**Kick-off: foldable GPS camera quadcopter**

We need a small folding quadcopter with a camera for a brand that sells online to first-time pilots. They want holiday pictures from the air, and they will crash. The brand pays for parcels and returns, so the craft has to survive the post, and a buyer must be able to replace broken blades with an ordinary small screwdriver. It is a cheap product, at 100,000 a year.

What it must do:

- Take-off mass 200 g, and in any case under the 250 g legal class.
- 18 minutes of hover from a full battery to an empty one.
- Folded, with everything fitted, within 155 x 110 x 85 mm. No loose parts when it is folded or opened.
- Hold its position outdoors by GPS in a 5 m/s breeze, and indoors without GPS.
- The picture tilts in flight from level to straight down within 3 seconds.
- Notice a white wall at 0.4 m ahead, behind and on both sides. The buyer can take the obstacle sensor off and replace it without tools.
- The battery changes without tools, can't go in the wrong way up, and recharges from a 5 V USB supply within 3.5 hours.
- Any one foot takes a sideways push of 8 N in a clumsy landing.
- Works after 1 m drops in its retail box.

It flies with our existing 2.4 GHz remote and sends its picture to a phone over 5 GHz Wi-Fi. Use is in dry weather only.

We have the usual resources of a consumer electronics maker: a tool room, plastics and sheet work, printing, board assembly and hand assembly lines. Regular suppliers cover motors, batteries, electronics, springs, castings, turned parts and fasteners.

# The design

**Eighteen minutes sets the rotor size**

At 200 g each rotor carries 0.49 N in hover. One lithium polymer cell of 2,000 mAh holds 7.4 Wh, so 18 minutes allows 24.5 W. I reserve 3.5 W for the boards, which leaves 21 W for four motors.

Rotors 131 mm across should hover on that at about 6,600 rpm. With 100 mm rotors of equal efficiency, power grows as the diameter shrinks: 21 x 131/100 + 3.5 = 31 W, or 14 minutes. So the large rotors stay, and the folding has to cope with them.

Geared brushed motors are cheaper, but they add gears and brushes that wear. I take bought 1503 brushless outrunners that drive directly. Their drivers hold each to 4 A, about 8,700 rpm. Lift grows with speed squared, (8,700/6,600)² = 1.7 times the weight, which is the reserve for wind. Dry weather lets the motors stand bare in the air.

Peak current is 4 x 4 A plus 1.5 A for the rest, 17.5 A. The cell is rated for 15 C, or 30 A, its protection module for 20 A, and the battery connector has two 10 A poles each way.

**Folding two pairs of arms into 110 mm**

The front hinge is 76 mm from its motor. If all arms lay at one level, each rear arm would have to lie outside the front one. That adds at least a beam's width, 9.8 mm, on each side, and the craft would be about 118 mm wide. I stack them instead. The front arms hinge at 35.4 mm above the floor and fold back; the rear arms hinge at 6.9 mm and fold forward beneath them. The rear hubs then reach 28.7 mm, under shoulders at 31 mm.

A rigid propeller laid along the folded front arm would stick out 65 mm behind its motor and make the craft 188 mm long. So each blade swings on its own post and lies along the arm. In flight it straightens itself: 0.8 g at 31 mm and 8,700 rpm pulls with about 21 N.

The price is an order of folding. The front legs swing through the place of the open rear arms, so the rear arms fold first.

**Hinges without a lock**

Each arm's eye turns on a 6 mm hollow post of the hull. A boss of the top shell stands inside the post, and one screw from below joins both. Four such screws and two at the nose close the body.

The pocket's walls are the stops. An acetal leaf, 1.4 x 7 mm on a 24.1 mm span, clicks over a cam at each end of travel. Its stiffness is about 22 N/mm, and the cam lifts it by up to 1.2 mm, so about 26 N and 57 MPa. That is close to acetal's yield, but only while it passes the crest. I estimate that the arm lets go at 0.2 N m.

A wave washer presses the eye up against ribs with 15 N. Toward the motor the ribs' ends give it a lever of about 3.9 mm, which resists 15 x 3.9 = 58 N mm of tilt. Full thrust, less the weight of arm and motor, asks about 56 N mm. That leaves hardly any margin.

**Hollow arms and a long front leg**

An arm is an ABS channel, open below, with a zigzag rib against twist. Three motor leads run under the rib, round the hinge post and out through the top of the eye. No plug would pass that slot, so the leads are soldered to the main board, with a loop as slack for the fold.

The channel's cover and the leg are one piece. The front foot is 35 mm below its pod, so 8 N there tips the leg with 8 x 35 = 280 N mm. Its side walls therefore run on through slots into the pod and end in two heels under the motor's shelf. The heels lie 6.5 mm beyond the two cover screws in the pod, so heels and screws must bear about 280/6.5 = 43 N.

**Tilting a camera between narrow cheeks**

Below its shoulders the nose is about 37 mm wide inside. A 24 mm camera and a 15 mm servo don't fit in line, so the servo lies behind and drives through toothed sectors of a 42-tooth gear on the servo and a 24-tooth gear on the camera. The 0.02 N m servo gives 0.02 x 24/42 = 0.011 N m at the camera. A curved spring washer adds about 0.002 N m of drag, which keeps the picture still within the gears' backlash. The camera's cable leaves through the left journal.

**Seeing the ground, the sky and the walls**

A downward camera in the belly holds position indoors, so the battery can't hang there. The pack slides in from the tail, over a thin sheet that covers the wiring. A rib on its lid refuses it upside down, and a tongue beneath it hooks behind the hull. The pack holds its own 1 A USB charger.

GPS and compass lie under the roof at the nose, ahead of the obstacle head. The head has four infrared emitters and one receiver in a dome above its black roof, where it sees the horizon but not the emitters. Two pegs guide it, four pins connect it, and two hooks hold it until it is pulled off.

The main board lies over the battery, with flight control, the 2.4 GHz receiver and the motor drivers. The video board with its 5 GHz Wi-Fi is screwed to the belly cover. Air can enter through slots in nose and belly, and leaves over the pack.

**One family of mouldings**

At 100,000 a year, moulds pay for every plastic piece of our own except one. ABS serves for shells, arms and inner carriers: it is stiff, looks decent and takes thread-forming screws. Walls are mostly 1.15 to 1.5 mm, and skins lean by 1 degree, those of arms and battery by 0.5. Arms and legs need no slides; the battery's latch and the head's side holes do. Blades and hubs are PA6, which bends where a brittle plastic would break. Lenses are polycarbonate. The exception is the flat sheet under the battery, die-cut from film.

**Building and mending it**

Arms with motors, camera, head, belly and battery are built as units. Into the hull go belly, tilt unit, sheet, rear detents, battery bay, cradle and nose, then arms, front detents and main board. The motor leads are soldered from above before the top shell closes. Propellers, head and battery come last. A buyer changes a blade by undoing the two M2 cross-head screws of its hub.

**Check against the brief**

- Mass: 200 g is missed. My estimate of the pieces is 211 g. The 250 g limit is met. The 11 g, and whatever the hinge catches that the feet need will weigh, must come out of the mouldings' walls and ribs; how thin these may get has to be worked out against crashes and the push on the foot.
- Hover: 18 minutes holds on paper at 200 g, 7.4/24.5 = 0.30 h, but it uses the whole cell. At 211 g it is missed: about 26 W, or 17 minutes. It comes back only with the 200 g, and not surely: the supply sags 0.5 V at 17.5 A, so about 0.2 V at the 6.6 A of hover, which can cost a minute. If it does, the craft must get lighter still. I set the flight controller to start the return home after 15 minutes. To be tested.
- Folded size: met, 139 x 98 x 76 mm, with no loose parts. This needs the blades laid along the arms by hand; nothing latches them there.
- Holding position in 5 m/s and indoors: to be tested. Full lift fades once the cell is below about 3.5 V.
- Tilt: the full 90 degrees is met; at the drive's 45 degrees a second it takes 2 seconds, to be tested.
- Wall at 0.4 m: to be tested; I expect about 0.5 m. Removing the head without tools is met: a pull of about 15 N frees its hooks.
- Battery: change without tools and keying are met: about 5 N of the thumb lifts the latch, and upside down the 1.5 mm rib finds only 0.4 mm of play in the bay. Charging at 1 A should take up to 3 hours, to be tested.
- Foot at 8 N: missed. I estimate 10 N for the front legs, to be tested, but a push in the folding direction folds the arm first: the foot is about 88 mm from the hinge, so 0.2/0.088 = 2.3 N is enough. Each hinge needs a catch that holds the open arm against 8 x 0.088 = 0.7 N m until the buyer releases it; it adds weight, and a crash then loads the hinge instead of folding the arm.
- Drops of 1 m in the box: to be tested.
- Blade change with a small screwdriver: met.
- Remote and phone links: provided, range to be tested.
- Cheap product: not costed. Parts, moulds and hand work have to be priced before release, and the brand asked for its target.

The points I'd watch are the hinge's thin margin against tilt, the detent's stress, and the rear blade tips, which pass only about 2 mm over the rear hinge housings. Before release the hinge needs a stronger wave washer, or ribs that reach further toward the motor, and the detent a thinner or longer leaf. For the blade tips, the hinge's play and the blade's flex have to be worked out against the 2 mm. None of these changes is in the model yet.

The model that follows has neither the catches nor the lighter mouldings yet. Release waits for both, for a push on each foot from all sides and for a timed hover. As thinner walls and caught arms have more to bear, it also waits for trial crashes and the drops in the box.

design.py (build123d, millimetres) builds the pieces and their assembly, and ends with product, the parts list, where each made piece names the folder of its shop programs. Its other words: bodies: what moves as one, the first standing still; joins: how the copies of a body hold; joints: a tree, each at 0 in the pose drawn; after: joints that move first; holds_by: the pair that keeps a setting, or hand, or load; lifted: off the floor for this move; flexible: thin and springy; stops: copies that meet at the end of a range; couples: gears, screws, belts and cables; cables: drawn only; order: each copy with the way it comes from, and how far; show: about six seconds of the product at work; comes_out: pulls right out; bends: pressed aside as the other moves; limbs: a latch, tab or flap that bends as part of its piece; yearly: how many are made in a year; spec: the ratings, loads, sizes and flows of such a product; drives: what moves each axis; balances: it walks, flies, swims or balances. Part 1 of 3:

FILE: design.py
"""VAK W7: a folding GPS camera quadcopter with an obstacle head. The nose points to -y; the craft's left is +x."""
import functools
import math
from itertools import accumulate

from build123d import *


# Mouldings
WALL, THIN, RIB = 1.2, 1.0, 1.2
TOP_WALL, BAND_WALL, LEG_WALL, PACK_WALL = 1.35, 1.5, 1.15, 1.15
DRAFT, SLIGHT, SHUT_OFF = 1.0, 0.5, 3  # degrees: on skins; on ribs, bosses and bores; where steel shuts on steel
NO_DRAFT_TO = 3  # bosses and holes up to this height stand square
GAP = 0.1  # between pieces that only lie beside each other
LEAD_IN = 0.35  # chamfer on posts, pegs and bores
GATE_FLAT = 0.3  # room for a gate's vestige, where a neighbour lies close
CORNER = "corner"  # marks a kink in a smooth outline

# Thread-forming screws: (thread, length, pilot, clearance hole, counterbore, boss)
SMALL_D, SMALL_L, SMALL_PILOT, SMALL_CLEAR, SMALL_SINK, SMALL_BOSS = 1.4, 4, 1.1, 1.7, 3.0, 3.2
SHELL_D, SHELL_L, SHELL_PILOT, SHELL_CLEAR, SHELL_SINK, SHELL_BOSS = 1.7, 6, 1.35, 2.0, 3.5, 3.4
HEAD_SCREW_L = 5
TIP_ROOM, SHELL_WEB = 0.6, 1.4  # beyond a screw's tip, and under the head of a shell screw

# Body in plan: the half on +x, from nose to tail
TAIL = [(13.2, 61.5), (7, 62.8), (0, 63.2)]
BODY_PLAN = [(0, -75.6), (7, -75.2), (13.7, -73.7), (18.1, -71.2), (23.7, -65.8), (28.6, -60.3, CORNER), (30.1, -51.7), (31.3, -41.7), (31.9, -33.4),
             (32, -26.7, CORNER), (28.1, -20.6), (23.9, -14), (21.6, -8), (20.9, -2), (20.9, 4), (21, 12), (21, 29), (20.8, 45), (20.3, 52), (18.1, 57.2), *TAIL]
HIP = [(23.9, 18.9), (29.2, 23.2), (32.6, 27), (33.7, 32), (33.2, 37.6), (31.5, 45.2), (29, 48.8), (22.6, 53.7)]  # the rear hinge housings
HIP_PLAN = [(0, 9), (17, 9, CORNER), (20.8, 14.6), *HIP, (17.5, 57.3), (13, 59, CORNER), (0, 59)]
CHEEK_Y = -61.5
KEEL_PLAN = [(0, CHEEK_Y), (16.4, CHEEK_Y, CORNER), (20, -58.4, CORNER), (20.1, -34), (20.3, -12), (20.6, -2), (20.9, 6), (21, 11), (21.6, 15), *HIP, (18.1, 57.4), *TAIL]

# Body in height
CROWN = [40, 42.9, 45.2, 46.9, 48.1, 48.9, 49.4, 49.7, 49.8, 49.8, 49.7, 49.4, 49, 48.3, 47.4]  # the roof's middle line, at even steps from the nose
CROWN_Y, CROWN_STEP, CROWN_R = -76, 10, 300
CREASE = [(17.9, -84, 0.17), (17.8, -72, 0.17), (17.8, -58, 0.18), (17.6, -42, 0.2), (17.4, -27, 0.25), (17.1, -14, 0.38), (16.8, -2, 0.56), (16.5, 14, 0.72), (16.2, 30, 0.82),
          (16, 42, 0.88), (15.3, 48.5, 0.82), (12.6, 52.4, 0.66), (7, 54.4, 0.53), (0, 54.9, 0.5)]  # x, y and the fall of the bevel outside it
DISH, DISH_DEEP, DISH_RAMP = [(0, 14), (15.4, 14, CORNER), (15.1, 30), (14.8, 41.5), (14, 47.6), (11.6, 51), (6.6, 52.8), (0, 53.3)], 0.4, 3  # the shallow hollow in the roof's rear half
HIP_EDGE_X, HIP_EDGE_Z, HIP_RISE, HIP_BLEND = 32.4, 18.4, 0.58, 6
HIP_CHAMFER = [(38, 1.5), (47, 2.6)]  # y and size: it grows under the rear propellers' tips
TAIL_DRAFT = 4.5
SHOULDER_Z, CHIN = 31, 2  # the nose's underside, and how far it draws in at the front
BELLY_Z, KEEL_Z = 9, 4.5
KEEL_ROWS = [(-80, BELLY_Z, 16.4), (-24, BELLY_Z, 16.7), (-9, KEEL_Z, 17), (9, KEEL_Z, 18), (24, KEEL_Z, 32), (80, KEEL_Z, 32)]  # y, underside, half its flat width
SEAM_FRONT, SEAM_REAR, RAMP_FROM, RAMP_TO = 35.2, 13.5, -8, 8  # the joint between top shell and hull
DECK_Z = SHOULDER_Z + WALL
NOSE_SCREW = (23, -50.5)

# Nose band, in x and z
BAND = [(10.9, 33), (12.4, 34.5), (15.6, 34.5), (18.2, 32.8), (31, 32.8), (31, 40.7), (17.2, 39.8), (15.3, 37.7)]
BAND_BACK, FLANGE_X, FLANGE_LOW, FLANGE_TOP = -58.4, 12, 36.6, 38.8
SLOT_L, SLOT_H, SLOT_PITCH, SLOT_ROWS = 2, 0.6, 3.05, [(10, 36.1), (7, 34.6)]
LAMP_X, LAMP_Z, LAMP_W, LAMP_H, LAMP_FLOOR = 22.8, 36.3, 6, 4.8, -59.5
BEZEL = [(17.2, 35.2, 1), (19.4, 33.3, 1), (27.4, 33.3, 0.6), (27.4, 39.8, 0.6), (17.6, 39.3, 1)]
LENS_IN, LENS_T = 0.4, 1.1
LED_D = 3

# Power button
BUTTON_Y, BUTTON_D, BUTTON_TOP, COLLAR_Z, BUTTON_TRAVEL, BUTTON_FLOAT = 4.9, 11.8, 49.9, 47.3, 0.25, 0.5
BADGE_D, BADGE_W, BADGE_END, GROOVE_W, GROOVE_DEEP = 15.8, 9.2, 23.6, 0.5, 0.25

# Arms: each lies along its own x from the pivot; +y is the side that is outermost when folded
FRONT, REAR = "front", "rear"
PIVOT = {FRONT: (25, -29.5, 35.4), REAR: (26, 35.9, 6.9)}
SWEEP = {FRONT: 33, REAR: 30}  # open, from x
FOLD = {FRONT: 122.5, REAR: 117.5}
MOTOR_AT = {FRONT: (76.2, 4.55), REAR: (71.8, 3.5)}
EYE_R, EYE_H, EYE_PLAY, BEAM_IN, ARM_WALL = 6.6, 6.4, 0.3, -3.2, 1.25
POST_D, POST_PLAY, SHIM_D, SHIM_T = 6, 0.2, 11.5, 0.4
WAVE_BORE, WAVE_D, WAVE_T, WAVE_FREE, WAVE_FITTED = 6.7, 9.3, 0.15, 0.7, 0.5  # the wave washer under each shim
RIDGE_Y, RIDGE_FROM, RIDGE_RISE, BEAM_END_H = 1.7, 15.3, (2.2, 1.5), 5.5
POD_R, POD_END, POD_EAR, POD_LOW, POD_TOP = 9.25, 9.5, 6.6, -0.9, 7.6
SHELF_Z, MOTOR_Z, WELL_R = 4, 5.2, 7.9
CAM_R, WIRE_R, WIRE_ANGLE = 7.45, 4.8, 207  # crest of the detent cams, and where the leads leave the eye
CAM = [(6.3, -4.2), (CAM_R, 5.2), (CAM_R, 9), (6.3, 18.4)]  # radius, and angle from the nose at rest
LEG_TOP = [(6.4, -5.9), (11.8, -5.9), (15.9, -2.9), (15.9, 2.9), (11.8, 5.9), (6.4, 5.9)]  # about the motor's axis
LEG_SOLE = [(9.4, -5), (11.7, -5), (14.8, -2.6), (14.8, 2.6), (11.7, 5), (9.4, 5)]
LEG_BACK, LEG_WEB, LEG_RIM, LEG_RIM_OUT, TONGUE_Z, TONGUE_HOLE = POD_END + GAP, 2.3, 4.9, 3, 1, 13
BRACE_BACK, BRACE_ROOT, BRACE_HEEL = 6.5, 2.8, (-3.8, 1.2)  # the front leg's brace, from the motor's axis: its cross wall, and where its ribs start and end
TRUSS_FROM, TRUSS_STEP, TRUSS_BAYS, TRUSS_T, TRUSS_Z = 6, 8.4, 7, 1.2, 2.35  # zigzag rib against twist; the leads lie under it
DROP_FROM, DROP_TO = 22, 32  # between these the beam deepens to the pod's underside
COVER_SCREW, POD_SCREW_R, COVER_SEAT, COVER_WEB, COVER_DROP = (36, 1), 5.5, POD_LOW + 1.4, 0.9, 0.03
LEAF_T, LEAF_H, LEAF_NOSE, LEAF_OFF, LEAF_LIFT = 1.4, 7, 0.7, 8.4, 1.2  # the cam's crest lifts the nose by LEAF_LIFT
LEAF_SEATS, LEAF_END = (-17, 7.1), 1.4  # where the leaf bears, in y from its nose, and how far it goes on
LEAF_Z, STOP_WALL = {FRONT: 35.1, REAR: 6.4}, {FRONT: 1.4, REAR: RIB}

# Motor and propeller
BELL_D, BELL_LOW, BELL_TOP, BASE_D, BASE_H, MOTOR_PCD, MOTOR_SCREW = 18, 2.6, 9.7, 15.5, 2.2, 9, 1.6
STATOR_D, STACK_Z, STACK_H, SHAFT_D, BEARING_D, BEARING_H, TUBE_D = 14.6, 3.5, 3, 1.5, 4, 2, 5.2
BEARING_Z = (0.5, 4.8)
BLADE_AT, ROOT_D, ROOT_H, SLEEVE_D, SLEEVE_H, HUB_D, HUB_H, HUB_WEB, HUB_SEAT, HUB_BOSS = 5.25, 6.2, 4, 3.6, 4.12, 7, 2.8, 2, 1.85, 3.6
BLADE_EDGE, BLADE_CONE, BLADE_SWING = 0.6, 1, (-98, 116)  # a blade rises toward its tip by BLADE_CONE degrees, and swings until it meets the bell's rim or the hub's boss
# Blade sections: distance from the pivot, leading edge (y, z), trailing edge (y, z), thickness, camber
BLADE = [(0.8, 2.3, 3.1, -2.3, 1.1, 1.7, 0.05), (4.5, 3.7, 3.4, -3.6, 0.7, 1.6, 0.1), (8, 5.4, 3.7, -5.2, 0.4, 1.4, 0.3), (12, 6.4, 3.8, -6.9, -0.9, 1.3, 0.5), (17, 6.7, 3.9, -8, -1.8, 1.2, 0.7),
         (23, 6.8, 3.8, -8.9, -2, 1.1, 0.8), (30, 6.5, 3.7, -9.1, -1.6, 1.1, 0.8), (37, 6, 3.5, -8.3, -0.9, 1, 0.7), (44, 5.3, 3.3, -7, -0.1, 0.9, 0.6), (50, 4.6, 3.1, -5.7, 0.6, 0.9, 0.5),
         (55, 4, 2.9, -4.5, 1.2, 0.8, 0.4), (58, 3.7, 2.8, -3.7, 1.5, 0.8, 0.3), (60, 3.5, 2.7, -2.2, 1.8, 0.8, 0.2)]

# Camera, about its tilt axis
TILT_Y, TILT_Z = -57, 17.5
CAMERA_FRONT = [(0, 24, 17.4), (4.5, 23.9, 17.3), (10.5, 22.6, 15.6)]  # distance from the axis, width, height
CAMERA_BACK = [(0, 24, 17.4), (2.5, 23.9, 17.3), (6.5, 23, 12)]
CAMERA_R, FACE_RIM, FACE_SUNK, LENS_X, LENS_RINGS, RING_STEP, LENS_HOLE = 1.8, 0.9, 0.5, 4.1, (9, 7.2, 5.4, 3.8), 0.5, 2.6
MODULE_W, MODULE_FRONT, MODULE_BACK = 8.5, 6.9, 0.5
CAMERA_SCREWS = [(-5, -4), (-5, 4)]
RECESS_X, RECESS_Y, RECESS_FRONT = 12.5, -47, -68.3
TRUNNION_D, TRUNNION_END, TRUNNION_SLOT, SQUARE = 4.6, 14.2, 1.3, 2.6
DRAG_BORE, DRAG_D, DRAG_T, DRAG_FREE = 4.8, 6.6, 0.1, 0.95  # the curved washer on the right trunnion
GEAR_M, CAMERA_TEETH, SERVO_TEETH, GEAR_W, MESH_ANGLE, BACKLASH = 0.5, 24, 42, 2, 14, 0.06
GEAR_GRIP = 0.07  # the gears' bores are so much under their shafts
HUB_CHAMFER, HEEL_R, HEEL_ANGLES = 0.7, 5.2, (-114, -82)  # on the camera's gear
GEAR_X = -TRUNNION_END - GAP
CENTRES = GEAR_M * (CAMERA_TEETH + SERVO_TEETH) / 2
SERVO_Y, SERVO_Z = TILT_Y + CENTRES * math.cos(math.radians(MESH_ANGLE)), TILT_Z + CENTRES * math.sin(math.radians(MESH_ANGLE))
SERVO_L, SERVO_W, SERVO_H, SERVO_TOP, SERVO_SHAFT, SERVO_FLAT = 16, 8, 15, -12.5, 3, 1.1
SERVO_RIBS = (-9.5, -0.5)
CRADLE = [(10, -70.8), (16.2, -66), (16.2, -56), (18.9, -53), (18.9, -19.8), (12.6, -19.8), (12.6, -33)]
CRADLE_SCREW, HOLD_RIB_X, GPS_Y, GPS_W = (15.2, -27.2), 7, -56.5, 18

# Obstacle head, about its middle
HEAD_Y, HEAD_Z, HEAD_W, HEAD_H, HEAD_R, HEAD_FRONT, HEAD_SEAM, HEAD_BACK = -27.5, 64.3, 24, 15.8, 5, -16.1, -7.8, 13.7
EAR = (14.2, 7, 8.4)  # reach, half length, height
DOME_D, DOME_TOP, EMITTER_L = 5.6, 11.4, 5.3
DOME_BORE, EMITTER_HEAD, EMITTER_STEM = 3.2, 2.1, 2
DOME_SEAT = HEAD_H / 2 - DOME_TOP - 0.09  # from its tip; the head's top falls away from the seam
RECEIVER_L, RECEIVER_SLEEVE, RECEIVER_Z = 3.6, (4.2, 3.5), 6.53  # its length above the flange, its sleeve's diameter and length, and its seat under the roof
PLINTH = [(-13.7, -15.8, 7.5), (13.7, -15.8, 7.5), (11.4, 17.8, 10.3), (-11.4, 17.8, 10.3)]
PLINTH_Z, PLINTH_STEP, PLINTH_DRAFT, NECK_IN, WELL_GAP = 46.4, 53.4, 7, 3, 0.3
HEAD_FLOOR = HEAD_Z - HEAD_H / 2
HEAD_SCREWS, HEAD_BOARD_Z, HEADER_Y, HOOK_X, HOOK_Y, HOOK_W, BARB = (-10, 11), -1.95, 5.5, 5, -3.5, 4, 0.7
HOOK_LEAN, WINDOW_OUT, WINDOW_SIDE = 0.6, 1.5, 0.5  # how far a hook's root stands in from its barb, and the window over it reaches past it
PEG, PEG_D, PEG_PLAY, PEG_L, SLEEVE_L = (4.6, -8.8), 2.8, 0.2, 7, 6.2  # the plinth's guide pegs, and how far they and their sleeves reach below its foot
HEADER_PITCH, HEADER_PINS, SOCKET_H = 2.54, 4, 8.5  # 2.54 mm pin header and socket

# Battery and its bay
PACK_X, PACK_FRONT, PACK_Z, PACK_H, PACK_LEAD = 16.6, -15, 13.7, 15.7, 1
PACK_PLAN = [(0, PACK_FRONT), (PACK_X - PACK_LEAD, PACK_FRONT, CORNER), (PACK_X, PACK_FRONT + 1.5 * PACK_LEAD, CORNER), (PACK_X, 58.5, CORNER), *TAIL]
CELL_W, CELL_L, CELL_T, CELL_Y, TERRACE = 30, 55, 13, 30.2, 4  # the largest sizes of a new cell; 1.5 mm stay free above it, for 10% of swelling
KEY_X, KEY_W, KEY_H = 12.2, 1.2, 1.5  # the rib on the lid, which refuses the pack upside down
LATCH_W, LATCH_WINGS, LATCH_T, LATCH_GAP = 12, 20, 1.3, 2.6  # the tongue under the pack: its widths at root and hooks, its thickness, its room
LATCH_ROOT, LATCH_Y, LATCH_END, LATCH_H, LATCH_PLAY, LATCH_DIP = 46, 60.3, 62.6, 1.2, 0.3, 6  # in y: root, hooks and tip; the hooks' height and play; degrees
LATCH_LOW = -LATCH_GAP - LATCH_T
THUMB_W, THUMB_Y, THUMB_RIDGE = 16, 49, 2.2  # the thumb's recess in the belly, and the ridge that it pulls on
OUTLET_W, OUTLET_H = 14, 2.5  # warm air leaves over the pack
MOUTH_Y, MOUTH_RISE = 55, 9  # from where, and by how many degrees, the mouth's top rises
CHARGER_Z, CHARGER_T, CHARGER_SCREWS = 9.6, 0.8, [(-12.4, -1.8), (12.4, -1.8)]
BLADES_X, BLADES_W, BLADES_H, BLADES_PITCH, USB_X = -6, 12, 5, 2.5, 7.5
PLUG_Y, PLUG_NECK, PLUG_TAILS = PACK_FRONT - 0.2, 10, -2.1  # the plug's face; its width in the wall; its solder tails, from the face
BAY_X, BAY_Z, BAY_FRONT, BAY_BACK = PACK_X + 0.3, PACK_Z + PACK_H + PACK_WALL + 0.3, PLUG_Y - THIN - 0.05, 51.5
BAY_SCREWS = [(x * s, y) for x, y in ((14.6, -20), (21, 49)) for s in (1, -1)]
RAIL_X, BAY_EAR, BAY_TAB = 14.8, 4.2, 9.4
FLOOR_X, FLOOR_BACK, FLOOR_T, FLOOR_Z = RAIL_X + RIB / 2, 44.2, 0.5, 13.1  # the sheet that parts the pack from the wiring
FLOOR_PLAN = [(x, y, 1) for x, y in ((-FLOOR_X, BAY_FRONT), (FLOOR_X, BAY_FRONT), (FLOOR_X, FLOOR_BACK), (-FLOOR_X, FLOOR_BACK))]

# Boards
MAIN_Z, MAIN_T, MAIN_X, MAIN_FRONT, MAIN_BACK, MAIN_TAB = 35, 1, 17.6, -19.5, 54.6, (-13.6, 7, -25.8)
MAIN_SCREWS = [(s * x, y) for x, y in ((14.6, -4), (7.2, 52.2)) for s in (-1, 1)]
HATCH_X, HATCH_FRONT, HATCH_BACK, HATCH_BOSS_Z, HATCH_NOTCH = 14, -7, 45.5, 7.1, 0.6
HATCH_SCREWS = [(x, y) for y in (HATCH_FRONT + 2.9, HATCH_BACK - 2.9) for x in (2.8 - HATCH_X, HATCH_X - 2.8)]
HATCH_VENTS, VENT_PITCH, VENT_W, VENT_Y, VENT_L = 7, 2.6, 1.2, 11, 18
VIDEO_Z, VIDEO_T, VIDEO_X, VIDEO_FRONT, VIDEO_BACK = 8.4, 0.8, 13.3, -1.8, 40.3
VIDEO_SCREWS = [(-11, 18.4), (11, 18.4)]
VIDEO_RESTS = [(-11.8, 1.4), (4.2, 1.4), (11.8, 1.4), (-11.8, 36.5), (11.8, 36.5)]
DOWN_Y, DOWN_W, DOWN_H = 34, 6, 2.5
SWITCH_H, SWITCH_BODY, PLUNGER_D = 9.5, 3.5, 3.5
BOARD_HOLE = 1.6
AERIAL_W, AERIAL_L, AERIALS = 3.6, 20, [(-12.3, -53, DECK_Z + WALL), (7.5, -35, BELLY_Z + WALL)]  # control link, video link

FACING_FRONT = Plane.XZ  # local x and y are x and z; local z is -y
FACING_SIDE = Plane.YZ  # local x and y are y and z; local z is x


# ---------------------------------------------------------------- drawing aids
def lean(height, angle=DRAFT):
    return height * math.tan(math.radians(angle))


def polar(r, angle, about=(0, 0)):
    return about[0] + r * math.cos(math.radians(angle)), about[1] + r * math.sin(math.radians(angle))


def past(value, more):
    """So much further from zero."""
    return value + math.copysign(more, value)


def between(x, table):
    """Straight-line interpolation in a table of (x, value), level beyond its ends."""
    for (a, u), (b, v) in zip(table, table[1:]):
        if x <= b:
            return u + (v - u) * max(x - a, 0) / (b - a)
    return table[-1][1]


def both_sides(half):
    """A closed polygon from its half on +x."""
    return [*half, *((-p[0], *p[1:]) for p in reversed(half))]


def rectangle(x0, x1, y0, y1, r=0):
    (x0, x1), (y0, y1) = sorted((x0, x1)), sorted((y0, y1))
    return [(x0, y0, r), (x1, y0, r), (x1, y1, r), (x0, y1, r)]


def centred(w, h, r=0, at=(0, 0)):
    return rectangle(at[0] - w / 2, at[0] + w / 2, at[1] - h / 2, at[1] + h / 2, r)


def inward(before, here, after):
    """The mitred unit step to the left of a path."""
    a, b = ((Vector(*q[:2]) - Vector(*p[:2])).normalized() for p, q in ((before, here), (here, after)))
    return Vector(-a.Y - b.Y, a.X + b.X) / (1 + a.dot(b))


def polygon(points, z=0, inset=0, plane=Plane.XY):
    """A closed wire through points (x, y) or (x, y, corner radius), drawn in by inset."""
    if sum(p[0] * q[1] - q[0] * p[1] for p, q in zip(points, [*points[1:], points[0]])) < 0:
        points = points[::-1]
    trios = list(zip([points[-1], *points], points, [*points[1:], points[0]]))
    corners = [Vector(p[0], p[1], z) + inward(o, p, q) * inset for o, p, q in trios]
    edges, ends = [], []
    for k, p in enumerate(points):
        c = corners[k]
        a, b = (corners[k - 1] - c).normalized(), (corners[(k + 1) % len(points)] - c).normalized()
        if len(p) > 2 and p[2]:
            r, half = max(p[2] - math.copysign(1, b.cross(a).Z) * inset, 0.2), math.radians(a.get_angle(b)) / 2
            ends.append((c + a * r / math.tan(half), c + b * r / math.tan(half)))
            edges.append([Edge.make_three_point_arc(ends[-1][0], c + (a + b).normalized() * (r / math.sin(half) - r), ends[-1][1])])
        else:
            ends.append((c, c))
            edges.append([])
    return plane * Wire([e for k in range(len(points)) for e in (*edges[k], Edge.make_line(ends[k][1], ends[(k + 1) % len(points)][0]))])


def contour(half, z, inset=0):
    """A smooth outline, mirrored about x = 0 and broken at its corners. z and inset are numbers, or functions of a point of the plan."""
    points = [*half, *((-p[0], *p[1:]) for p in reversed(half[1:-1]))]
    first = next(k for k, p in enumerate(points) if CORNER in p)
    points = points[first:] + points[:first]
    value = lambda v, p: v((abs(p[0]), *p[1:])) if callable(v) else v
    spots = [Vector(p[0], p[1], value(z, p)) + inward(o, p, q) * value(inset, p) for o, p, q in zip([points[-1], *points], points, [*points[1:], points[0]])]
    kinks = [k for k, p in enumerate(points) if CORNER in p] + [len(points)]
    points, spots, edges = points + points[:1], spots + spots[:1], []
    for a, b in zip(kinks, kinks[1:]):
        run = points[a:b + 1]
        if b - a == 1 or len({p[1] for p in run}) == 1:
            edges.append(Edge.make_line(spots[a], spots[b]))
        else:
            edges.append(Edge.make_spline(spots[a:b + 1], parameters=[0, *accumulate(math.dist(p[:2], q[:2]) for p, q in zip(run, run[1:]))]))
    return Wire(edges)


def skin(*wires):
    return Solid.make_loft(list(wires), ruled=True)


def block(points, root, tip, draft=0.0, inset=0, plane=Plane.XY):
    """A polygon drawn out from the level root to the level tip, narrowing by its draft."""
    way = 1 if tip > root else -1
    face = Face(polygon([(p[0], way * p[1], *p[2:]) for p in points], 0, inset))
    solid = Solid.extrude_taper(face, (0, 0, abs(tip - root)), draft) if draft else Solid.extrude(face, (0, 0, abs(tip - root)))
    return plane.location * Location((0, 0, root), (0 if way > 0 else 180, 0, 0)) * solid


def pin(at, root, tip, d, draft=SLIGHT, plane=Plane.XY):
    """A boss, or the core of a hole: d across at its tip, and wider toward its root."""
    seat = plane.location * Location((at[0], at[1], root), (0 if tip > root else 180, 0, 0))
    height = abs(tip - root)
    return seat * (Solid.make_cone(d / 2 + lean(height, draft), d / 2, height) if draft > DRAFT or (draft and height > NO_DRAFT_TO) else Solid.make_cylinder(d / 2, height))


def peg(at, root, tip, d, lead=LEAD_IN):
    """An upright boss with a chamfered tip."""
    shoulder = tip - math.copysign(lead, tip - root)
    return pin(at, root, shoulder, d).fuse(pin(at, shoulder, tip, d - 2 * lead, 45))


def mouth(at, level, way, d, lead=LEAD_IN):
    """What chamfers a bore that is d across where it opens at level, and runs up (way 1) or down (-1) from there."""
    return pin(at, level - way * 0.1, level + way * (lead + 0.2), d - 0.4, 45)


def rib(a, b, root, tip, t=RIB, plane=Plane.XY):
    """A drafted rib from a to b, t thick at its tip."""
    side = inward(a, ((a[0] + b[0]) / 2, (a[1] + b[1]) / 2), b) * t / 2
    corners = [(p[0] + s * side.X, p[1] + s * side.Y) for p, s in ((a, -1), (b, -1), (b, 1), (a, 1))]
    return block(corners, root, tip, SLIGHT, -lean(abs(tip - root), SLIGHT), plane)


def pair(solid):
    return [solid, solid.mirror(Plane.YZ)]


def sunk_hole(at, face, seat, end, sink=SMALL_SINK, clear=SMALL_CLEAR, plane=Plane.XY):
    """A screw's counterbore from a face to its seat, and its clearance hole on to end."""
    way = 1 if seat > face else -1
    return pin(at, face - way * 0.5, seat, sink, plane=plane).fuse(pin(at, seat - way * 0.2, end, clear, 0, plane))


def pilot(at, mouth, seat, way, length=SMALL_L, d=SMALL_PILOT, plane=Plane.XY):
    """The hole for a thread-forming screw whose head bears at the level seat."""
    return pin(at, mouth - way * 0.3, seat + way * (length + TIP_ROOM), d, 0, plane)


def arm_place(end, side, turn=0):
    """Where an arm lies: end FRONT or REAR, side 1 (left) or -1 (right), folded by turn."""
    x, y, z = PIVOT[end]
    angle = (turn - SWEEP[end]) if end == FRONT else (SWEEP[end] - turn)
    return Location((side * x, y, z), (0, 0, angle if side > 0 else 180 - angle))


def hand(end, side):
    """1 for the arms that are built as drawn (front right, rear left), -1 for their mirror images. Their rotors turn anticlockwise and clockwise."""
    return side if end == REAR else -side


def on_arm(end, u, v, turn=0):
    """A point of the left arm, in plan."""
    return tuple((arm_place(end, 1, turn) * Pos(u, v * hand(end, 1))).position)[:2]


# ---------------------------------------------------------------- the body's skin
def seam(y):
    return between(y, [(RAMP_FROM, SEAM_FRONT), (RAMP_TO, SEAM_REAR)])


def below_seam(reach=90):
    return block([(-reach, -30), (reach, -30), (reach, SEAM_REAR), (RAMP_TO, SEAM_REAR), (RAMP_FROM, SEAM_FRONT), (-reach, SEAM_FRONT)], -reach, reach, plane=FACING_SIDE)


def crown_z(x, y):
    return between(y, [(CROWN_Y - CROWN_STEP, 2 * CROWN[0] - CROWN[1]), *((CROWN_Y + k * CROWN_STEP, z) for k, z in enumerate(CROWN))]) - x * x / (2 * CROWN_R)


@functools.cache
def crown(inset=0.0):
    """All that lies under the arched roof."""
    sections = []
    for y in range(CROWN_Y - CROWN_STEP, CROWN_Y + CROWN_STEP * len(CROWN) + 1, CROWN_STEP):
        left, top, right = (Vector(x, y, crown_z(x, y) - inset) for x in (-40, 0, 40))
        sections.append(Wire([Edge.make_three_point_arc(left, top, right), *Wire.make_polygon([right, (40, y, 0), (-40, y, 0), left], close=False).edges()]))
    return Solid.make_loft(sections)


def bevel(inset):
    """All that lies under the bevel which runs round the roof, outside its crease."""
    half = [(0, CREASE[0][1], CREASE[0][2]), (*CREASE[0], CORNER), *CREASE[1:]]
    level = lambda out: lambda p: crown_z(p[0], p[1]) - p[2] * out - inset * math.hypot(1, p[2])
    return skin(contour(half, 2, -18), contour(half, level(18), -18), contour(half, level(-3), 3), contour(half, 60, 3))


def roof_dish():
    """The hollow is deepest at the tail, and runs out toward the button."""
    level = lambda rise: lambda p: crown_z(p[0], p[1]) + rise
    sides = skin(contour(DISH, 54), contour(DISH, level(0.1)), contour(DISH, level(-DISH_DEEP - 0.3), DISH_RAMP), contour(DISH, 44, DISH_RAMP))
    return sides - crown(DISH_DEEP).rotate(Axis((0, 50, crown_z(0, 50)), (1, 0, 0)), -0.9)


def hip(inset):
    """The rear hinge housings: a chamfered edge, and a roof that climbs to the flank and blends into it."""
    roof = lambda x: HIP_EDGE_Z + (HIP_EDGE_X - max(x, 14)) * HIP_RISE
    edge = lambda p: between(p[1], HIP_CHAMFER)
    walls = skin(contour(HIP_PLAN, KEEL_Z + 1 - inset, inset - lean(SEAM_REAR - KEEL_Z)), contour(HIP_PLAN, lambda p: roof(p[0]) - edge(p) - inset / 2, lambda p: inset + lean(roof(p[0]) - SEAM_REAR)),
                 contour(HIP_PLAN, lambda p: roof(p[0]) + 3 - edge(p) - inset / 2, inset + 2.55), contour(HIP_PLAN, 40, inset + 2.7))
    return walls & block(both_sides([(40, 0), (40, roof(40)), (20.6, roof(20.6), HIP_BLEND), (17.5, 34)]), -70, 0, inset=inset, plane=FACING_FRONT)


@functools.cache
def canopy(inset=0.0):
    """The upper body, solid, with its skin drawn in by inset."""
    flank = lambda z: contour(BODY_PLAN, z, lambda p: inset + lean(z - seam(p[1]), between(p[1], [(52, DRAFT), (62, TAIL_DRAFT)])))
    return (skin(flank(KEEL_Z - inset), flank(54)) & crown(inset) & bevel(inset)).fuse(hip(inset))


def chin(z, inset):
    """The outline of the nose below the seam, where it draws in."""
    def drawn_in(p):
        slope = between(p[1], [(-72, CHIN), (-60, 0.35)]) / (SEAM_FRONT - SHOULDER_Z)
        return (SEAM_FRONT - z) * slope + inset * math.hypot(1, slope)
    return contour(BODY_PLAN, z, drawn_in)


@functools.cache
def keel(inset=0.0):
    """The lower body, solid: the tray under nose and shoulders, and the keel with the camera's cheeks."""
    side = lambda z: contour(KEEL_PLAN, z, lambda p: inset + lean(min(seam(p[1]), SHOULDER_Z) - z))
    bottom = skin(*(polygon(both_sides([(half, z), (half + 45, z + 45)]), -y, inset, FACING_FRONT) for y, z, half in KEEL_ROWS))
    tray = skin(chin(SHOULDER_Z + inset, inset), chin(SEAM_FRONT + 1, inset)) & block(rectangle(-40, 40, -90, RAMP_FROM + 4), 0, 50)
    return (skin(side(0), side(DECK_Z + 1)) & bottom).fuse(tray)


def nose(inset):
    """The nose above and below the seam, for the band that lies flush in it."""
    return skin(chin(SHOULDER_Z, inset), contour(BODY_PLAN, SEAM_FRONT, inset), contour(BODY_PLAN, 42, inset + lean(42 - SEAM_FRONT)))


def band_window(inset=0.0):
    return block(both_sides(BAND), inset / 2 - BAND_BACK, 80, inset=inset, plane=FACING_FRONT)


def arm_pocket(end):
    """The notch in which the left arm swings. Its two sides are the arm's stops."""
    z = PIVOT[end][2]
    reach = 21 if end == FRONT else 22
    plan = [on_arm(end, 0, EYE_R), on_arm(end, 24, EYE_R), on_arm(end, 34, 0, FOLD[end] / 2), on_arm(end, reach, BEAM_IN - 1 * (end == FRONT), FOLD[end]), on_arm(end, 0, BEAM_IN - 1 * (end == FRONT), FOLD[end])]
    return block(plan, SEAM_FRONT - 1, z + EYE_H + EYE_PLAY, SLIGHT, -0.04) if end == FRONT else block(plan, SEAM_REAR + 1, z - EYE_PLAY, SLIGHT, -0.1)


def stop_walls(end, root, tip):
    """The pocket's two side walls, which hide the inside and back the stops."""
    t = STOP_WALL[end]
    out, back = EYE_R + t / 2 + 0.12, BEAM_IN - t / 2 - 0.04
    return [rib(on_arm(end, 4.2, out), on_arm(end, 16, out), root, tip, t), rib(on_arm(end, 8, back, FOLD[end]), on_arm(end, 23, back, FOLD[end]), root, tip, t)]


def battery_mouth():
    """Its top rises toward the tail and leads the pack in. With a notch for the pack's key, and a slot that lets warm air out.."""
    notches = [block(rectangle(x - w / 2, x + w / 2, 56, 70), BAY_Z - 1, BAY_Z + h, SHUT_OFF) for x, w, h in ((0, OUTLET_W, OUTLET_H), (KEY_X, KEY_W + 1.6, KEY_H + 0.2))]
    top = block([(50, 0), (70, 0), (70, BAY_Z + lean(70 - MOUTH_Y, MOUTH_RISE)), (MOUTH_Y, BAY_Z), (50, BAY_Z)], -20, 20, plane=FACING_SIDE)
    return (block(rectangle(-BAY_X - 0.15, BAY_X + 0.15, 50, 70), SEAM_REAR - 1, BAY_Z + 4, SLIGHT) & top).fuse(*notches)


def peg_bores():
    """For the head's guide pegs.."""
    at, low = (PEG[0], HEAD_Y + PEG[1]), PLINTH_Z - PEG_L
    return pair(pin(at, PLINTH_Z + 1, low, PEG_D + PEG_PLAY).fuse(mouth(at, PLINTH_Z, -1, PEG_D + PEG_PLAY + 2 * lean(PEG_L, SLIGHT))))


def head_well(grown=0.0):
    plan = [(x, y + HEAD_Y, r) for x, y, r in PLINTH]
    return block(plan, 52, PLINTH_Z - grown, DRAFT, -WELL_GAP - lean(52 - PLINTH_Z) - grown)


def shell_screws():
    """Each screw that closes the body from below: its place in plan, and the level at which its head bears."""
    spots = [(PIVOT[end][:2], PIVOT[end][2] - 1) for end in (FRONT, REAR)] + [(NOSE_SCREW, PIVOT[FRONT][2] - 1)]
    return [((side * x, y), seat) for (x, y), seat in spots for side in (1, -1)]


def make_top_shell():
    inside, under = canopy(WALL / 2), 49
    with BuildPart() as shell:
        add(canopy())
        add(canopy(TOP_WALL) - roof_dish().translate((0, 0, -TOP_WALL)), mode=Mode.SUBTRACT)
        add(below_seam(), mode=Mode.SUBTRACT)
        add([*pair(arm_pocket(FRONT)), band_window(), battery_mouth(), roof_dish()], mode=Mode.SUBTRACT)
        # inside: pocket walls, screw bosses, thrust ribs over the eyes, and ribs that hold down detent springs and cradle
        parts = stop_walls(FRONT, under, SEAM_FRONT + GAP)
        for (x, y), seat in shell_screws()[::2]:
            parts.append(peg((x, y), seat + 15, seat + SHELL_WEB, SHELL_BOSS))
        for x, y, z in PIVOT.values():
            top = z + EYE_H
            parts += [rib((x - 3.9, y), (x + 5.2, y), top + 10, top, STOP_WALL[FRONT]), rib((x, y - 3.9), (x, y + 3.9), top + 10, top, STOP_WALL[FRONT])]
        x, y = PIVOT[FRONT][0] - LEAF_OFF, PIVOT[FRONT][1]
        parts += [rib((x - 1.2, y + past(seat, LEAF_END / 2)), (x + 1.2, y + past(seat, LEAF_END / 2)), under, LEAF_Z[FRONT] + LEAF_H + 2 * GAP, STOP_WALL[FRONT]) for seat in LEAF_SEATS]
        parts.append(rib((HOLD_RIB_X, -72.1), (HOLD_RIB_X, -68), under, DECK_Z + WALL + 0.05))
        for part in parts:
            add(pair(part & inside))
        add([pilot(at, seat + SHELL_WEB, seat, 1, SHELL_L, SHELL_PILOT) for at, seat in shell_screws()], mode=Mode.SUBTRACT)
        # the well for the head, with sleeves for its pegs and slots for its plug and its two hooks
        add(block([(x, y + HEAD_Y, r) for x, y, r in PLINTH], 51, PLINTH_Z - WALL, DRAFT, -WELL_GAP - WALL - 0.2) & inside)
        add(pair(pin((PEG[0], HEAD_Y + PEG[1]), PLINTH_Z - WALL / 2, PLINTH_Z - SLEEVE_L, PEG_D + PEG_PLAY + 2 * THIN)))
        add([head_well(), *peg_bores()], mode=Mode.SUBTRACT)
        with BuildSketch(Plane.XY.offset(PLINTH_Z + 1)):
            with Locations((0, HEAD_Y + HEADER_Y)):
                Rectangle(HEADER_PITCH * HEADER_PINS + 1, 3.4)
            with Locations(*[(s * (HOOK_X + WALL + GAP - 1.1), HEAD_Y + HOOK_Y) for s in (-1, 1)]):
                Rectangle(2.2, HOOK_W + 0.6)
        extrude(amount=-WALL - 2, mode=Mode.SUBTRACT)
        # the button's collar and hole, and the outline round it
        add(pin((0, BUTTON_Y), 50, COLLAR_Z, BUTTON_D + 2.4) & inside)
        add([pin((0, BUTTON_Y), COLLAR_Z - 1, 51, BUTTON_D + 0.35), mouth((0, BUTTON_Y), COLLAR_Z, 1, BUTTON_D + 0.35)], mode=Mode.SUBTRACT)
        with BuildSketch(Plane.XY.offset(COLLAR_Z), mode=Mode.PRIVATE) as badge:
            for less, mode in ((0, Mode.ADD), (2 * GROOVE_W, Mode.SUBTRACT)):
                with Locations((0, BUTTON_Y)):
                    Circle((BADGE_D + GROOVE_W - less) / 2, mode=mode)
                    SlotOverall(2 * (BADGE_END - BUTTON_Y) + GROOVE_W - less, BADGE_W + GROOVE_W - less, rotation=90, mode=mode)
        add(extrude(badge.sketch, 4, mode=Mode.PRIVATE) - crown(GROOVE_DEEP), mode=Mode.SUBTRACT)
    return shell.part


def camera_recess(grown=0.0):
    """The room between the cheeks."""
    return block(rectangle(-RECESS_X, RECESS_X, RECESS_FRONT, RECESS_Y, 1), BELLY_Z - 2, DECK_Z + (0 if grown else 0.5), SLIGHT, -grown - lean(DECK_Z - BELLY_Z + 2, SLIGHT))


def trunnion_slot(x0, x1, less=0.0, top=DECK_Z + 0.5):
    """The open bearing in a cheek's inner wall, widening upward."""
    r = TRUNNION_D / 2 + GAP - less
    flare = r + lean(top - TILT_Z, SHUT_OFF)
    rim = Wire([Edge.make_three_point_arc((TILT_Y - r, TILT_Z), (TILT_Y, TILT_Z - r), (TILT_Y + r, TILT_Z)),
                *Wire.make_polygon([(TILT_Y + r, TILT_Z), (TILT_Y + flare, top), (TILT_Y - flare, top), (TILT_Y - r, TILT_Z)], close=False).edges()])
    return Solid.extrude(FACING_SIDE.offset(x0) * Face(rim), (x1 - x0, 0, 0))


def hatch_opening():
    """With a notch for a fingernail, and for the vestige of the cover's gate.."""
    notch = block(centred(6, 2 * HATCH_NOTCH + 2, 0.5, (0, HATCH_FRONT + 1)), KEEL_Z - 1, HATCH_BOSS_Z, DRAFT)
    return block(rectangle(-HATCH_X, HATCH_X, HATCH_FRONT, HATCH_BACK, 2.9), KEEL_Z - 1, HATCH_BOSS_Z, DRAFT, -0.03).fuse(notch)


def leaf_seats(end, root, inner):
    """The two slotted blocks that hold the ends of the left detent spring, and the slot."""
    x, y, top = PIVOT[end][0] - LEAF_OFF, PIVOT[end][1], LEAF_Z[end] + LEAF_H
    blocks = [block(rectangle(inner, x + 2.2, y + seat, y + past(seat, LEAF_END + 1.1)), root, top, SLIGHT, -0.05) for seat in LEAF_SEATS]
    draft = lean(LEAF_H + 0.5, SLIGHT)
    return blocks, block(rectangle(x - LEAF_T / 2 - 0.01, x + LEAF_T / 2 + 0.25, *(y + past(seat, LEAF_END + 0.08) for seat in LEAF_SEATS)), top + 0.5, LEAF_Z[end], SLIGHT, -draft)


def thumb_recess(grown=0.0):
    """Under the battery's latch, open to the belly and the tail.."""
    plan = both_sides([(THUMB_W / 2, 70), (THUMB_W / 2, THUMB_Y, 5)])
    return block(plan, KEEL_Z - 1, PACK_Z + LATCH_LOW - (LATCH_H + 0.4 if grown else 0), DRAFT, -grown)


def latch_notch():
    """The latch passes the tail wall here.."""
    return block(rectangle(-LATCH_WINGS / 2 - 0.6, LATCH_WINGS / 2 + 0.6, 58, 100), SEAM_REAR + 1, PACK_Z + LATCH_LOW - LATCH_PLAY, SHUT_OFF, -0.2)


def hull_screw_holes():
    return [sunk_hole(at, KEEL_Z if seat < BELLY_Z else SHOULDER_Z, seat, seat + SHELL_WEB + 0.01, SHELL_SINK, SHELL_CLEAR) for at, seat in shell_screws()]

def make_hull():
    inside, floor = keel(WALL / 2), BELLY_Z + WALL / 2
    with BuildPart() as hull:
        add(keel())
        add(keel(WALL), mode=Mode.SUBTRACT)
        add(below_seam(), mode=Mode.INTERSECT)
        add(camera_recess(WALL) & inside)
        add([camera_recess(), *pair(trunnion_slot(RECESS_X - 1, TRUNNION_END + 1)), *pair(arm_pocket(REAR)), band_window()], mode=Mode.SUBTRACT)
        # hinge posts, each on a seat for its wave washer; the top shell's thrust ribs stop on their tips
        for end, base in ((FRONT, DECK_Z - 0.3), (REAR, KEEL_Z + WALL - 0.3)):
            x, y, z = PIVOT[end]
            add(pair(pin((x, y), base, z - SHIM_T - WAVE_FITTED, WAVE_D + 0.5).fuse(peg((x, y), base, z + EYE_H, POST_D - 2 * lean(EYE_H - LEAD_IN, SLIGHT)))))
            add(pair(pin((x, y), z + EYE_H + 1, z - 1 + SHELL_WEB, SHELL_BOSS + 3 * GAP)), mode=Mode.SUBTRACT)
        add(pair(pin(NOSE_SCREW, DECK_Z - 0.3, PIVOT[FRONT][2] - 1 + SHELL_WEB, POST_D)))
        add(hull_screw_holes(), mode=Mode.SUBTRACT)
        # the rear pockets' walls, the battery's rails, the detent seats, and bosses for bay and cradle
        seats, slot = leaf_seats(REAR, KEEL_Z, RAIL_X)
        parts = [*stop_walls(REAR, KEEL_Z, SEAM_REAR - GAP), *seats, rib((RAIL_X, BAY_FRONT), (RAIL_X, 60), KEEL_Z, PACK_Z - GAP / 2) & below_seam().translate((0, 0, 0.15)),
                 *(pin(at, KEEL_Z, PACK_Z, SMALL_BOSS) for at in BAY_SCREWS[::2]), pin(CRADLE_SCREW, BELLY_Z, DECK_Z, SMALL_BOSS),
                 rib(CRADLE_SCREW, (20, CRADLE_SCREW[1]), BELLY_Z, DECK_Z - 2)]
        for part in parts:
            add(pair(part & inside))
        add([*pair(slot), block(rectangle(-FLOOR_X - 0.2, FLOOR_X + 0.2, BAY_FRONT - 0.5, FLOOR_BACK + 0.2), FLOOR_Z, PACK_Z + 1)], mode=Mode.SUBTRACT)
        # the thumb's recess, and beside it the two catches for the battery's latch
        add(thumb_recess(WALL) & inside)
        add(pair(block(rectangle(THUMB_W / 2 - 1, LATCH_WINGS / 2 + 0.3, LATCH_Y + LATCH_PLAY, 65), KEEL_Z, PACK_Z + LATCH_LOW, SLIGHT) & inside))
        add([thumb_recess(), latch_notch()], mode=Mode.SUBTRACT)
        # the saddle of the tilt servo
        front, back, low = SERVO_Y - SERVO_W / 2 - GAP, SERVO_Y - SERVO_W / 2 + SERVO_L + GAP, SERVO_Z - SERVO_W / 2
        for x in SERVO_RIBS:
            add(rib((x, RECESS_Y + 0.7), (x, back + 2), floor, SERVO_Z + 2))
        add(block(rectangle(SERVO_TOP, SERVO_TOP + SERVO_H, front, back), SERVO_Z + 3, low, SLIGHT, -0.06), mode=Mode.SUBTRACT)
        add([rib((x, back - 7), (x, back - 1), floor, SERVO_Z + 2) for x in (SERVO_TOP - RIB / 2 - GAP, SERVO_TOP + SERVO_H + RIB / 2 + GAP)])
        # two ribs that keep the tilt gears on their shafts
        add([rib((-22, y), (GEAR_X - GEAR_W - 0.6, y), BELLY_Z, z + 2.5) & inside for y, z in ((TILT_Y + 0.5, TILT_Z), (SERVO_Y, SERVO_Z))])
        # the belly hatch and its four bosses
        add([pin(at, HATCH_BOSS_Z, FLOOR_Z, SMALL_BOSS + 0.2, DRAFT).fuse(rib(at, (math.copysign(RAIL_X, at[0]), at[1]), KEEL_Z + WALL / 2, PACK_Z - 2.5, 2)) for at in HATCH_SCREWS])
        add(hatch_opening(), mode=Mode.SUBTRACT)
        add([pin(at, HATCH_BOSS_Z - 1, PACK_Z, SMALL_PILOT, 0) for at in HATCH_SCREWS], mode=Mode.SUBTRACT)
        add([pilot(at, PACK_Z, PACK_Z + WALL, -1) for at in BAY_SCREWS] + pair(pilot(CRADLE_SCREW, DECK_Z, DECK_Z + WALL, -1)), mode=Mode.SUBTRACT)
    return hull.part


def lamp_tunnel(grown=0.0, inset=0.0):
    """The left headlight's recess, drawn from the front."""
    return block(centred(LAMP_W, LAMP_H, 1, (LAMP_X, LAMP_Z)), 76, -LAMP_FLOOR - 1.1 * (grown > 0), SLIGHT, inset - grown - lean(10, SLIGHT), FACING_FRONT)


def lamp_land():
    """Blunts the knife edge outside the left headlight"""
    return block(rectangle(LAMP_X + LAMP_W / 2 - 0.5, BEZEL[2][0], LAMP_Z - 2.2, LAMP_Z + 2.2), 62, 66, plane=FACING_FRONT)


def band_slots():
    return [block(centred(SLOT_L, SLOT_H, at=((k - (count - 1) / 2) * SLOT_PITCH, z)), 70, 78, plane=FACING_FRONT) for count, z in SLOT_ROWS for k in range(count)]


def make_nose_band():
    with BuildPart() as band:
        add(nose(0) - nose(BAND_WALL))
        add(band_window(GAP), mode=Mode.INTERSECT)
        # a flange behind the top shell, and the two lamp housings
        flange = (nose(WALL / 2) - nose(TOP_WALL + GAP + WALL)) & block(rectangle(-FLANGE_X, FLANGE_X, FLANGE_LOW, FLANGE_TOP), 68, 78, plane=FACING_FRONT)
        add(flange - (block(rectangle(-20, 20, BAND[-1][1] - GAP, 40), 68, 78, plane=FACING_FRONT) - nose(TOP_WALL + GAP)))
        add(pair(lamp_tunnel(1.1) & nose(WALL / 2)))
        add(pair(lamp_tunnel()), mode=Mode.SUBTRACT)
        add(pair(block(BEZEL, 58.6, 76, plane=FACING_FRONT) - nose(0.3)), mode=Mode.SUBTRACT)
        add(pair(lamp_land()), mode=Mode.SUBTRACT)
        add(pair(pin((LAMP_X, LAMP_Z), 57, 61, LED_D + 0.05, 0, FACING_FRONT)), mode=Mode.SUBTRACT)
        add(band_slots(), mode=Mode.SUBTRACT)
    return band.part


def make_left_lens():
    with BuildPart() as lens:
        add(lamp_tunnel(inset=0.04))
        add(nose(LENS_IN) - nose(LENS_IN + LENS_T), mode=Mode.INTERSECT)
    return lens.part


def make_right_lens():
    with BuildPart() as lens:
        add(make_left_lens())
        mirror(about=Plane.YZ, mode=Mode.REPLACE)
    return lens.part


def make_belly_cover():
    """. Its underside is z = 0."""
    top, post = HATCH_BOSS_Z - KEEL_Z, VIDEO_Z - KEEL_Z
    with BuildPart() as cover:
        with BuildSketch():
            with Locations((0, (HATCH_FRONT + HATCH_BACK) / 2)):
                RectangleRounded(2 * HATCH_X - 0.3, HATCH_BACK - HATCH_FRONT - 0.3, 2.75)
                with Locations((0, VENT_Y - (HATCH_FRONT + HATCH_BACK) / 2)):
                    with GridLocations(VENT_PITCH, 0, HATCH_VENTS, 1):
                        SlotOverall(VENT_L, VENT_W, rotation=90, mode=Mode.SUBTRACT)
            with Locations((0, DOWN_Y)):
                Circle(2.2, mode=Mode.SUBTRACT)
        extrude(amount=WALL)
        add([pin(at, WALL, top, SMALL_SINK + 1.9) for at in HATCH_SCREWS] + [pin(at, WALL, post, SMALL_BOSS) for at in VIDEO_SCREWS] + [pin(at, WALL, post, 1.6) for at in VIDEO_RESTS])
        add(mouth((0, DOWN_Y), 0, 1, 4.4), mode=Mode.SUBTRACT)
        add([sunk_hole(at, 0, top - WALL, top + 0.01) for at in HATCH_SCREWS] + [pin(at, post + 1, -1, SMALL_PILOT, 0) for at in VIDEO_SCREWS], mode=Mode.SUBTRACT)
    return cover.part


def make_power_button():
    """It rests on the switch's plunger; the collar guides it and keeps it in. The top of its flange is z = 0."""
    top, seat = BUTTON_TOP - COLLAR_Z + BUTTON_FLOAT, MAIN_Z + MAIN_T + SWITCH_H - COLLAR_Z + BUTTON_FLOAT
    with BuildPart() as button:
        with BuildSketch(Plane.XZ):
            with BuildLine():
                r, stem = BUTTON_D / 2, PLUNGER_D / 2
                Polyline((r - 1, top), (r - 0.05 - LEAD_IN, top), (r - 0.05, top - LEAD_IN), (r, 0), (r + 1, 0), (r + 1, -THIN), (r - THIN, -THIN), (r - THIN - 0.05, top - WALL), (stem + 1.4, top - WALL), (stem + 1.35, seat - 2.5),
                         (stem + 0.4, seat - 2.5), (stem + 0.35, seat), (stem - 0.4, seat), (stem - 0.45, top - 1.4), (0, top - 1.4), (0, top - 0.3))
                TangentArc((0, top - 0.3), (r - 1, top), tangent=(1, 0))
            make_face()
        revolve(axis=Axis.Z)
        with BuildSketch(Plane.XY.offset(top - 0.5)):  # the stand-by sign
            Circle(2.3)
            Circle(1.7, mode=Mode.SUBTRACT)
            with Locations((0, -1.6)):
                Rectangle(1.9, 3, mode=Mode.SUBTRACT)
                Rectangle(0.6, 2.6)
        extrude(amount=1, mode=Mode.SUBTRACT)
    return button.part


# ---------------------------------------------------------------- arms
def arm_plan(end, inset=0.0):
    """Eye, beam and motor pod, seen from above."""
    u, v = MOTOR_AT[end]
    touch = math.degrees(math.atan2(POD_EAR, POD_END) + math.acos(POD_R / math.hypot(POD_END, POD_EAR)))
    with BuildSketch() as plan:
        with BuildLine():
            nook = (math.sqrt(EYE_R ** 2 - BEAM_IN ** 2), BEAM_IN)
            inner, outer = (u - math.sqrt(POD_R ** 2 - (BEAM_IN - v) ** 2), BEAM_IN), (u - math.sqrt(POD_R ** 2 - (EYE_R - v) ** 2), EYE_R)
            ThreePointArc((0, EYE_R), (-EYE_R, 0), nook)
            Line(nook, inner)
            RadiusArc(inner, polar(POD_R, -touch, (u, v)), -POD_R)
            Polyline(polar(POD_R, -touch, (u, v)), (u + POD_END, v - POD_EAR), (u + POD_END, v + POD_EAR), polar(POD_R, touch, (u, v)))
            RadiusArc(polar(POD_R, touch, (u, v)), outer, -POD_R)
            Line(outer, (0, EYE_R))
        make_face()
        for spot, radius in ((nook, 4), (inner, 4), (outer, 9)):
            fillet(plan.vertices().sort_by_distance((*spot, 0))[0], radius)
        if inset:
            offset(amount=-inset, kind=Kind.INTERSECTION)
    return plan.sketch


def arm_roof(end, inset=0.0):
    """All that lies under the arm's top: flat at the root, ridged along the beam."""
    u, v = MOTOR_AT[end]
    eave = lambda x: between(x, [(RIDGE_FROM, EYE_H), (u - 10, BEAM_END_H)]) - inset
    slab = block([(-12, -3), (u + 20, -3), (u + 20, eave(u)), (u - 10, eave(u)), (RIDGE_FROM, eave(0)), (-12, eave(0))], -20, 20, plane=FACING_FRONT)
    half, start = (EYE_R - BEAM_IN) / 2, RIDGE_FROM + 6 * inset

    def section(x, rise):
        peak = eave(x) + rise + 0.1 - inset / 10
        return polygon([(RIDGE_Y - 7, 1), (RIDGE_Y + 7, 1), (RIDGE_Y + 7, peak - 7 * rise / half), (RIDGE_Y, peak), (RIDGE_Y - 7, peak - 7 * rise / half)], x, plane=FACING_SIDE)
    step = block([(start, 9), (start, RIDGE_Y, 2.5), (start + 8.3, -5.5), (u, -5.5), (u, 9)], 2, 10, 8, -0.6)
    return slab.fuse(skin(section(RIDGE_FROM - 2, RIDGE_RISE[0]), section(u - 3, RIDGE_RISE[1])) & step)


def arm_underside(z, thick=30):
    """A layer that follows the arm's underside."""
    line = [(-40, z), (DROP_FROM, z), (DROP_TO, z + POD_LOW), (130, z + POD_LOW)]
    return block([*line, *((x, h + thick) for x, h in reversed(line))], -50, 50, plane=FACING_FRONT)


def truss():
    """The rib that runs from wall to wall under the beam's roof."""
    nodes = [(TRUSS_FROM + k * TRUSS_STEP, (BEAM_IN + ARM_WALL, EYE_R - ARM_WALL)[k % 2]) for k in range(TRUSS_BAYS + 1)]
    half = TRUSS_T / 2 * math.dist(*nodes[:2]) / TRUSS_STEP
    return block([*((x, y - half) for x, y in nodes), *((x, y + half) for x, y in reversed(nodes))], 9, TRUSS_Z, SLIGHT, -lean(9 - TRUSS_Z, SLIGHT))


def cover_screws(end):
    return [COVER_SCREW, *(polar(POD_SCREW_R, a, MOTOR_AT[end]) for a in (60, -60))]


def cover_screw_holes(end):
    return [sunk_hole(at, POD_LOW, COVER_SEAT, COVER_SEAT + COVER_WEB + 0.01) for at in cover_screws(end)]


def motor_screws(about=(0, 0)):
    return [polar(MOTOR_PCD / 2, a, about) for a in (0, 120, 240)]


def at_pod(end, points):
    return [(x + MOTOR_AT[end][0], y + MOTOR_AT[end][1]) for x, y in points]


def leg_outline(end, z, inset=0.0):
    """The leg's section at the level z. Its sole stands on the floor."""
    sole = -PIVOT[end][2]
    share = (LEG_RIM - z) / (LEG_RIM - sole) * (1 if end == FRONT else 0.6)
    return polygon(at_pod(end, [(a + (c - a) * share, b + (d - b) * share) for (a, b), (c, d) in zip(LEG_TOP, LEG_SOLE)]), z, inset)


def leg_floor(end):
    return WALL - PIVOT[end][2]


def leg_hollow(end):
    return skin(leg_outline(end, leg_floor(end), LEG_WALL), leg_outline(end, LEG_RIM + 1, LEG_WALL))


def under_leg_rim(end):
    u = MOTOR_AT[end][0]
    return block([(u + 5, -40), (u + 20, -40), (u + 20, LEG_RIM_OUT - 1.3), (u + LEG_BACK, LEG_RIM), (u + 5, LEG_RIM)], -30, 30, plane=FACING_FRONT)


def pod_room(end):
    """What the pod takes of the leg's top."""
    u, v = MOTOR_AT[end]
    return block(rectangle(u + 5.5, u + LEG_BACK, v - 8, v + 8), LEG_RIM + 1, POD_LOW - COVER_DROP, SLIGHT, -lean(LEG_RIM + 1 - POD_LOW, SLIGHT))


def leg_half_width(z):
    return leg_outline(FRONT, z).bounding_box().size.Y / 2


def leg_brace():
    """The long front leg's side walls run on into the pod."""
    root, (heel, apart) = POD_LOW - COVER_DROP, BRACE_HEEL
    half = [(POD_END + 1, leg_half_width(root), 0), (BRACE_BACK, leg_half_width(root), 0.5), (BRACE_BACK, BRACE_ROOT + RIB / 2, 1.5),
            (heel, apart + RIB / 2, 0.4), (heel, apart - RIB / 2, 0.4), (BRACE_BACK, BRACE_ROOT - RIB / 2, 1)]
    return block([*half, *((x, -y, r) for x, y, r in reversed(half))], root, SHELF_Z - COVER_DROP, SLIGHT).moved(Pos(*MOTOR_AT[FRONT]))


def brace_slots():
    """Where the front leg's side walls pass through the pod's end wall.."""
    (u, v), outer = MOTOR_AT[FRONT], leg_half_width(POD_LOW) + GAP
    reach = block(rectangle(u, u + POD_END + 0.4, v - POD_R, v + POD_R), POD_LOW - 1, SHELF_Z + 1, SHUT_OFF)
    return [block(rectangle(u + POD_END - 2, u + POD_END + 1, v + s * (outer - LEG_WALL - 2 * GAP), v + s * outer), POD_LOW - 1, SHELF_Z, SLIGHT) & reach for s in (1, -1)]
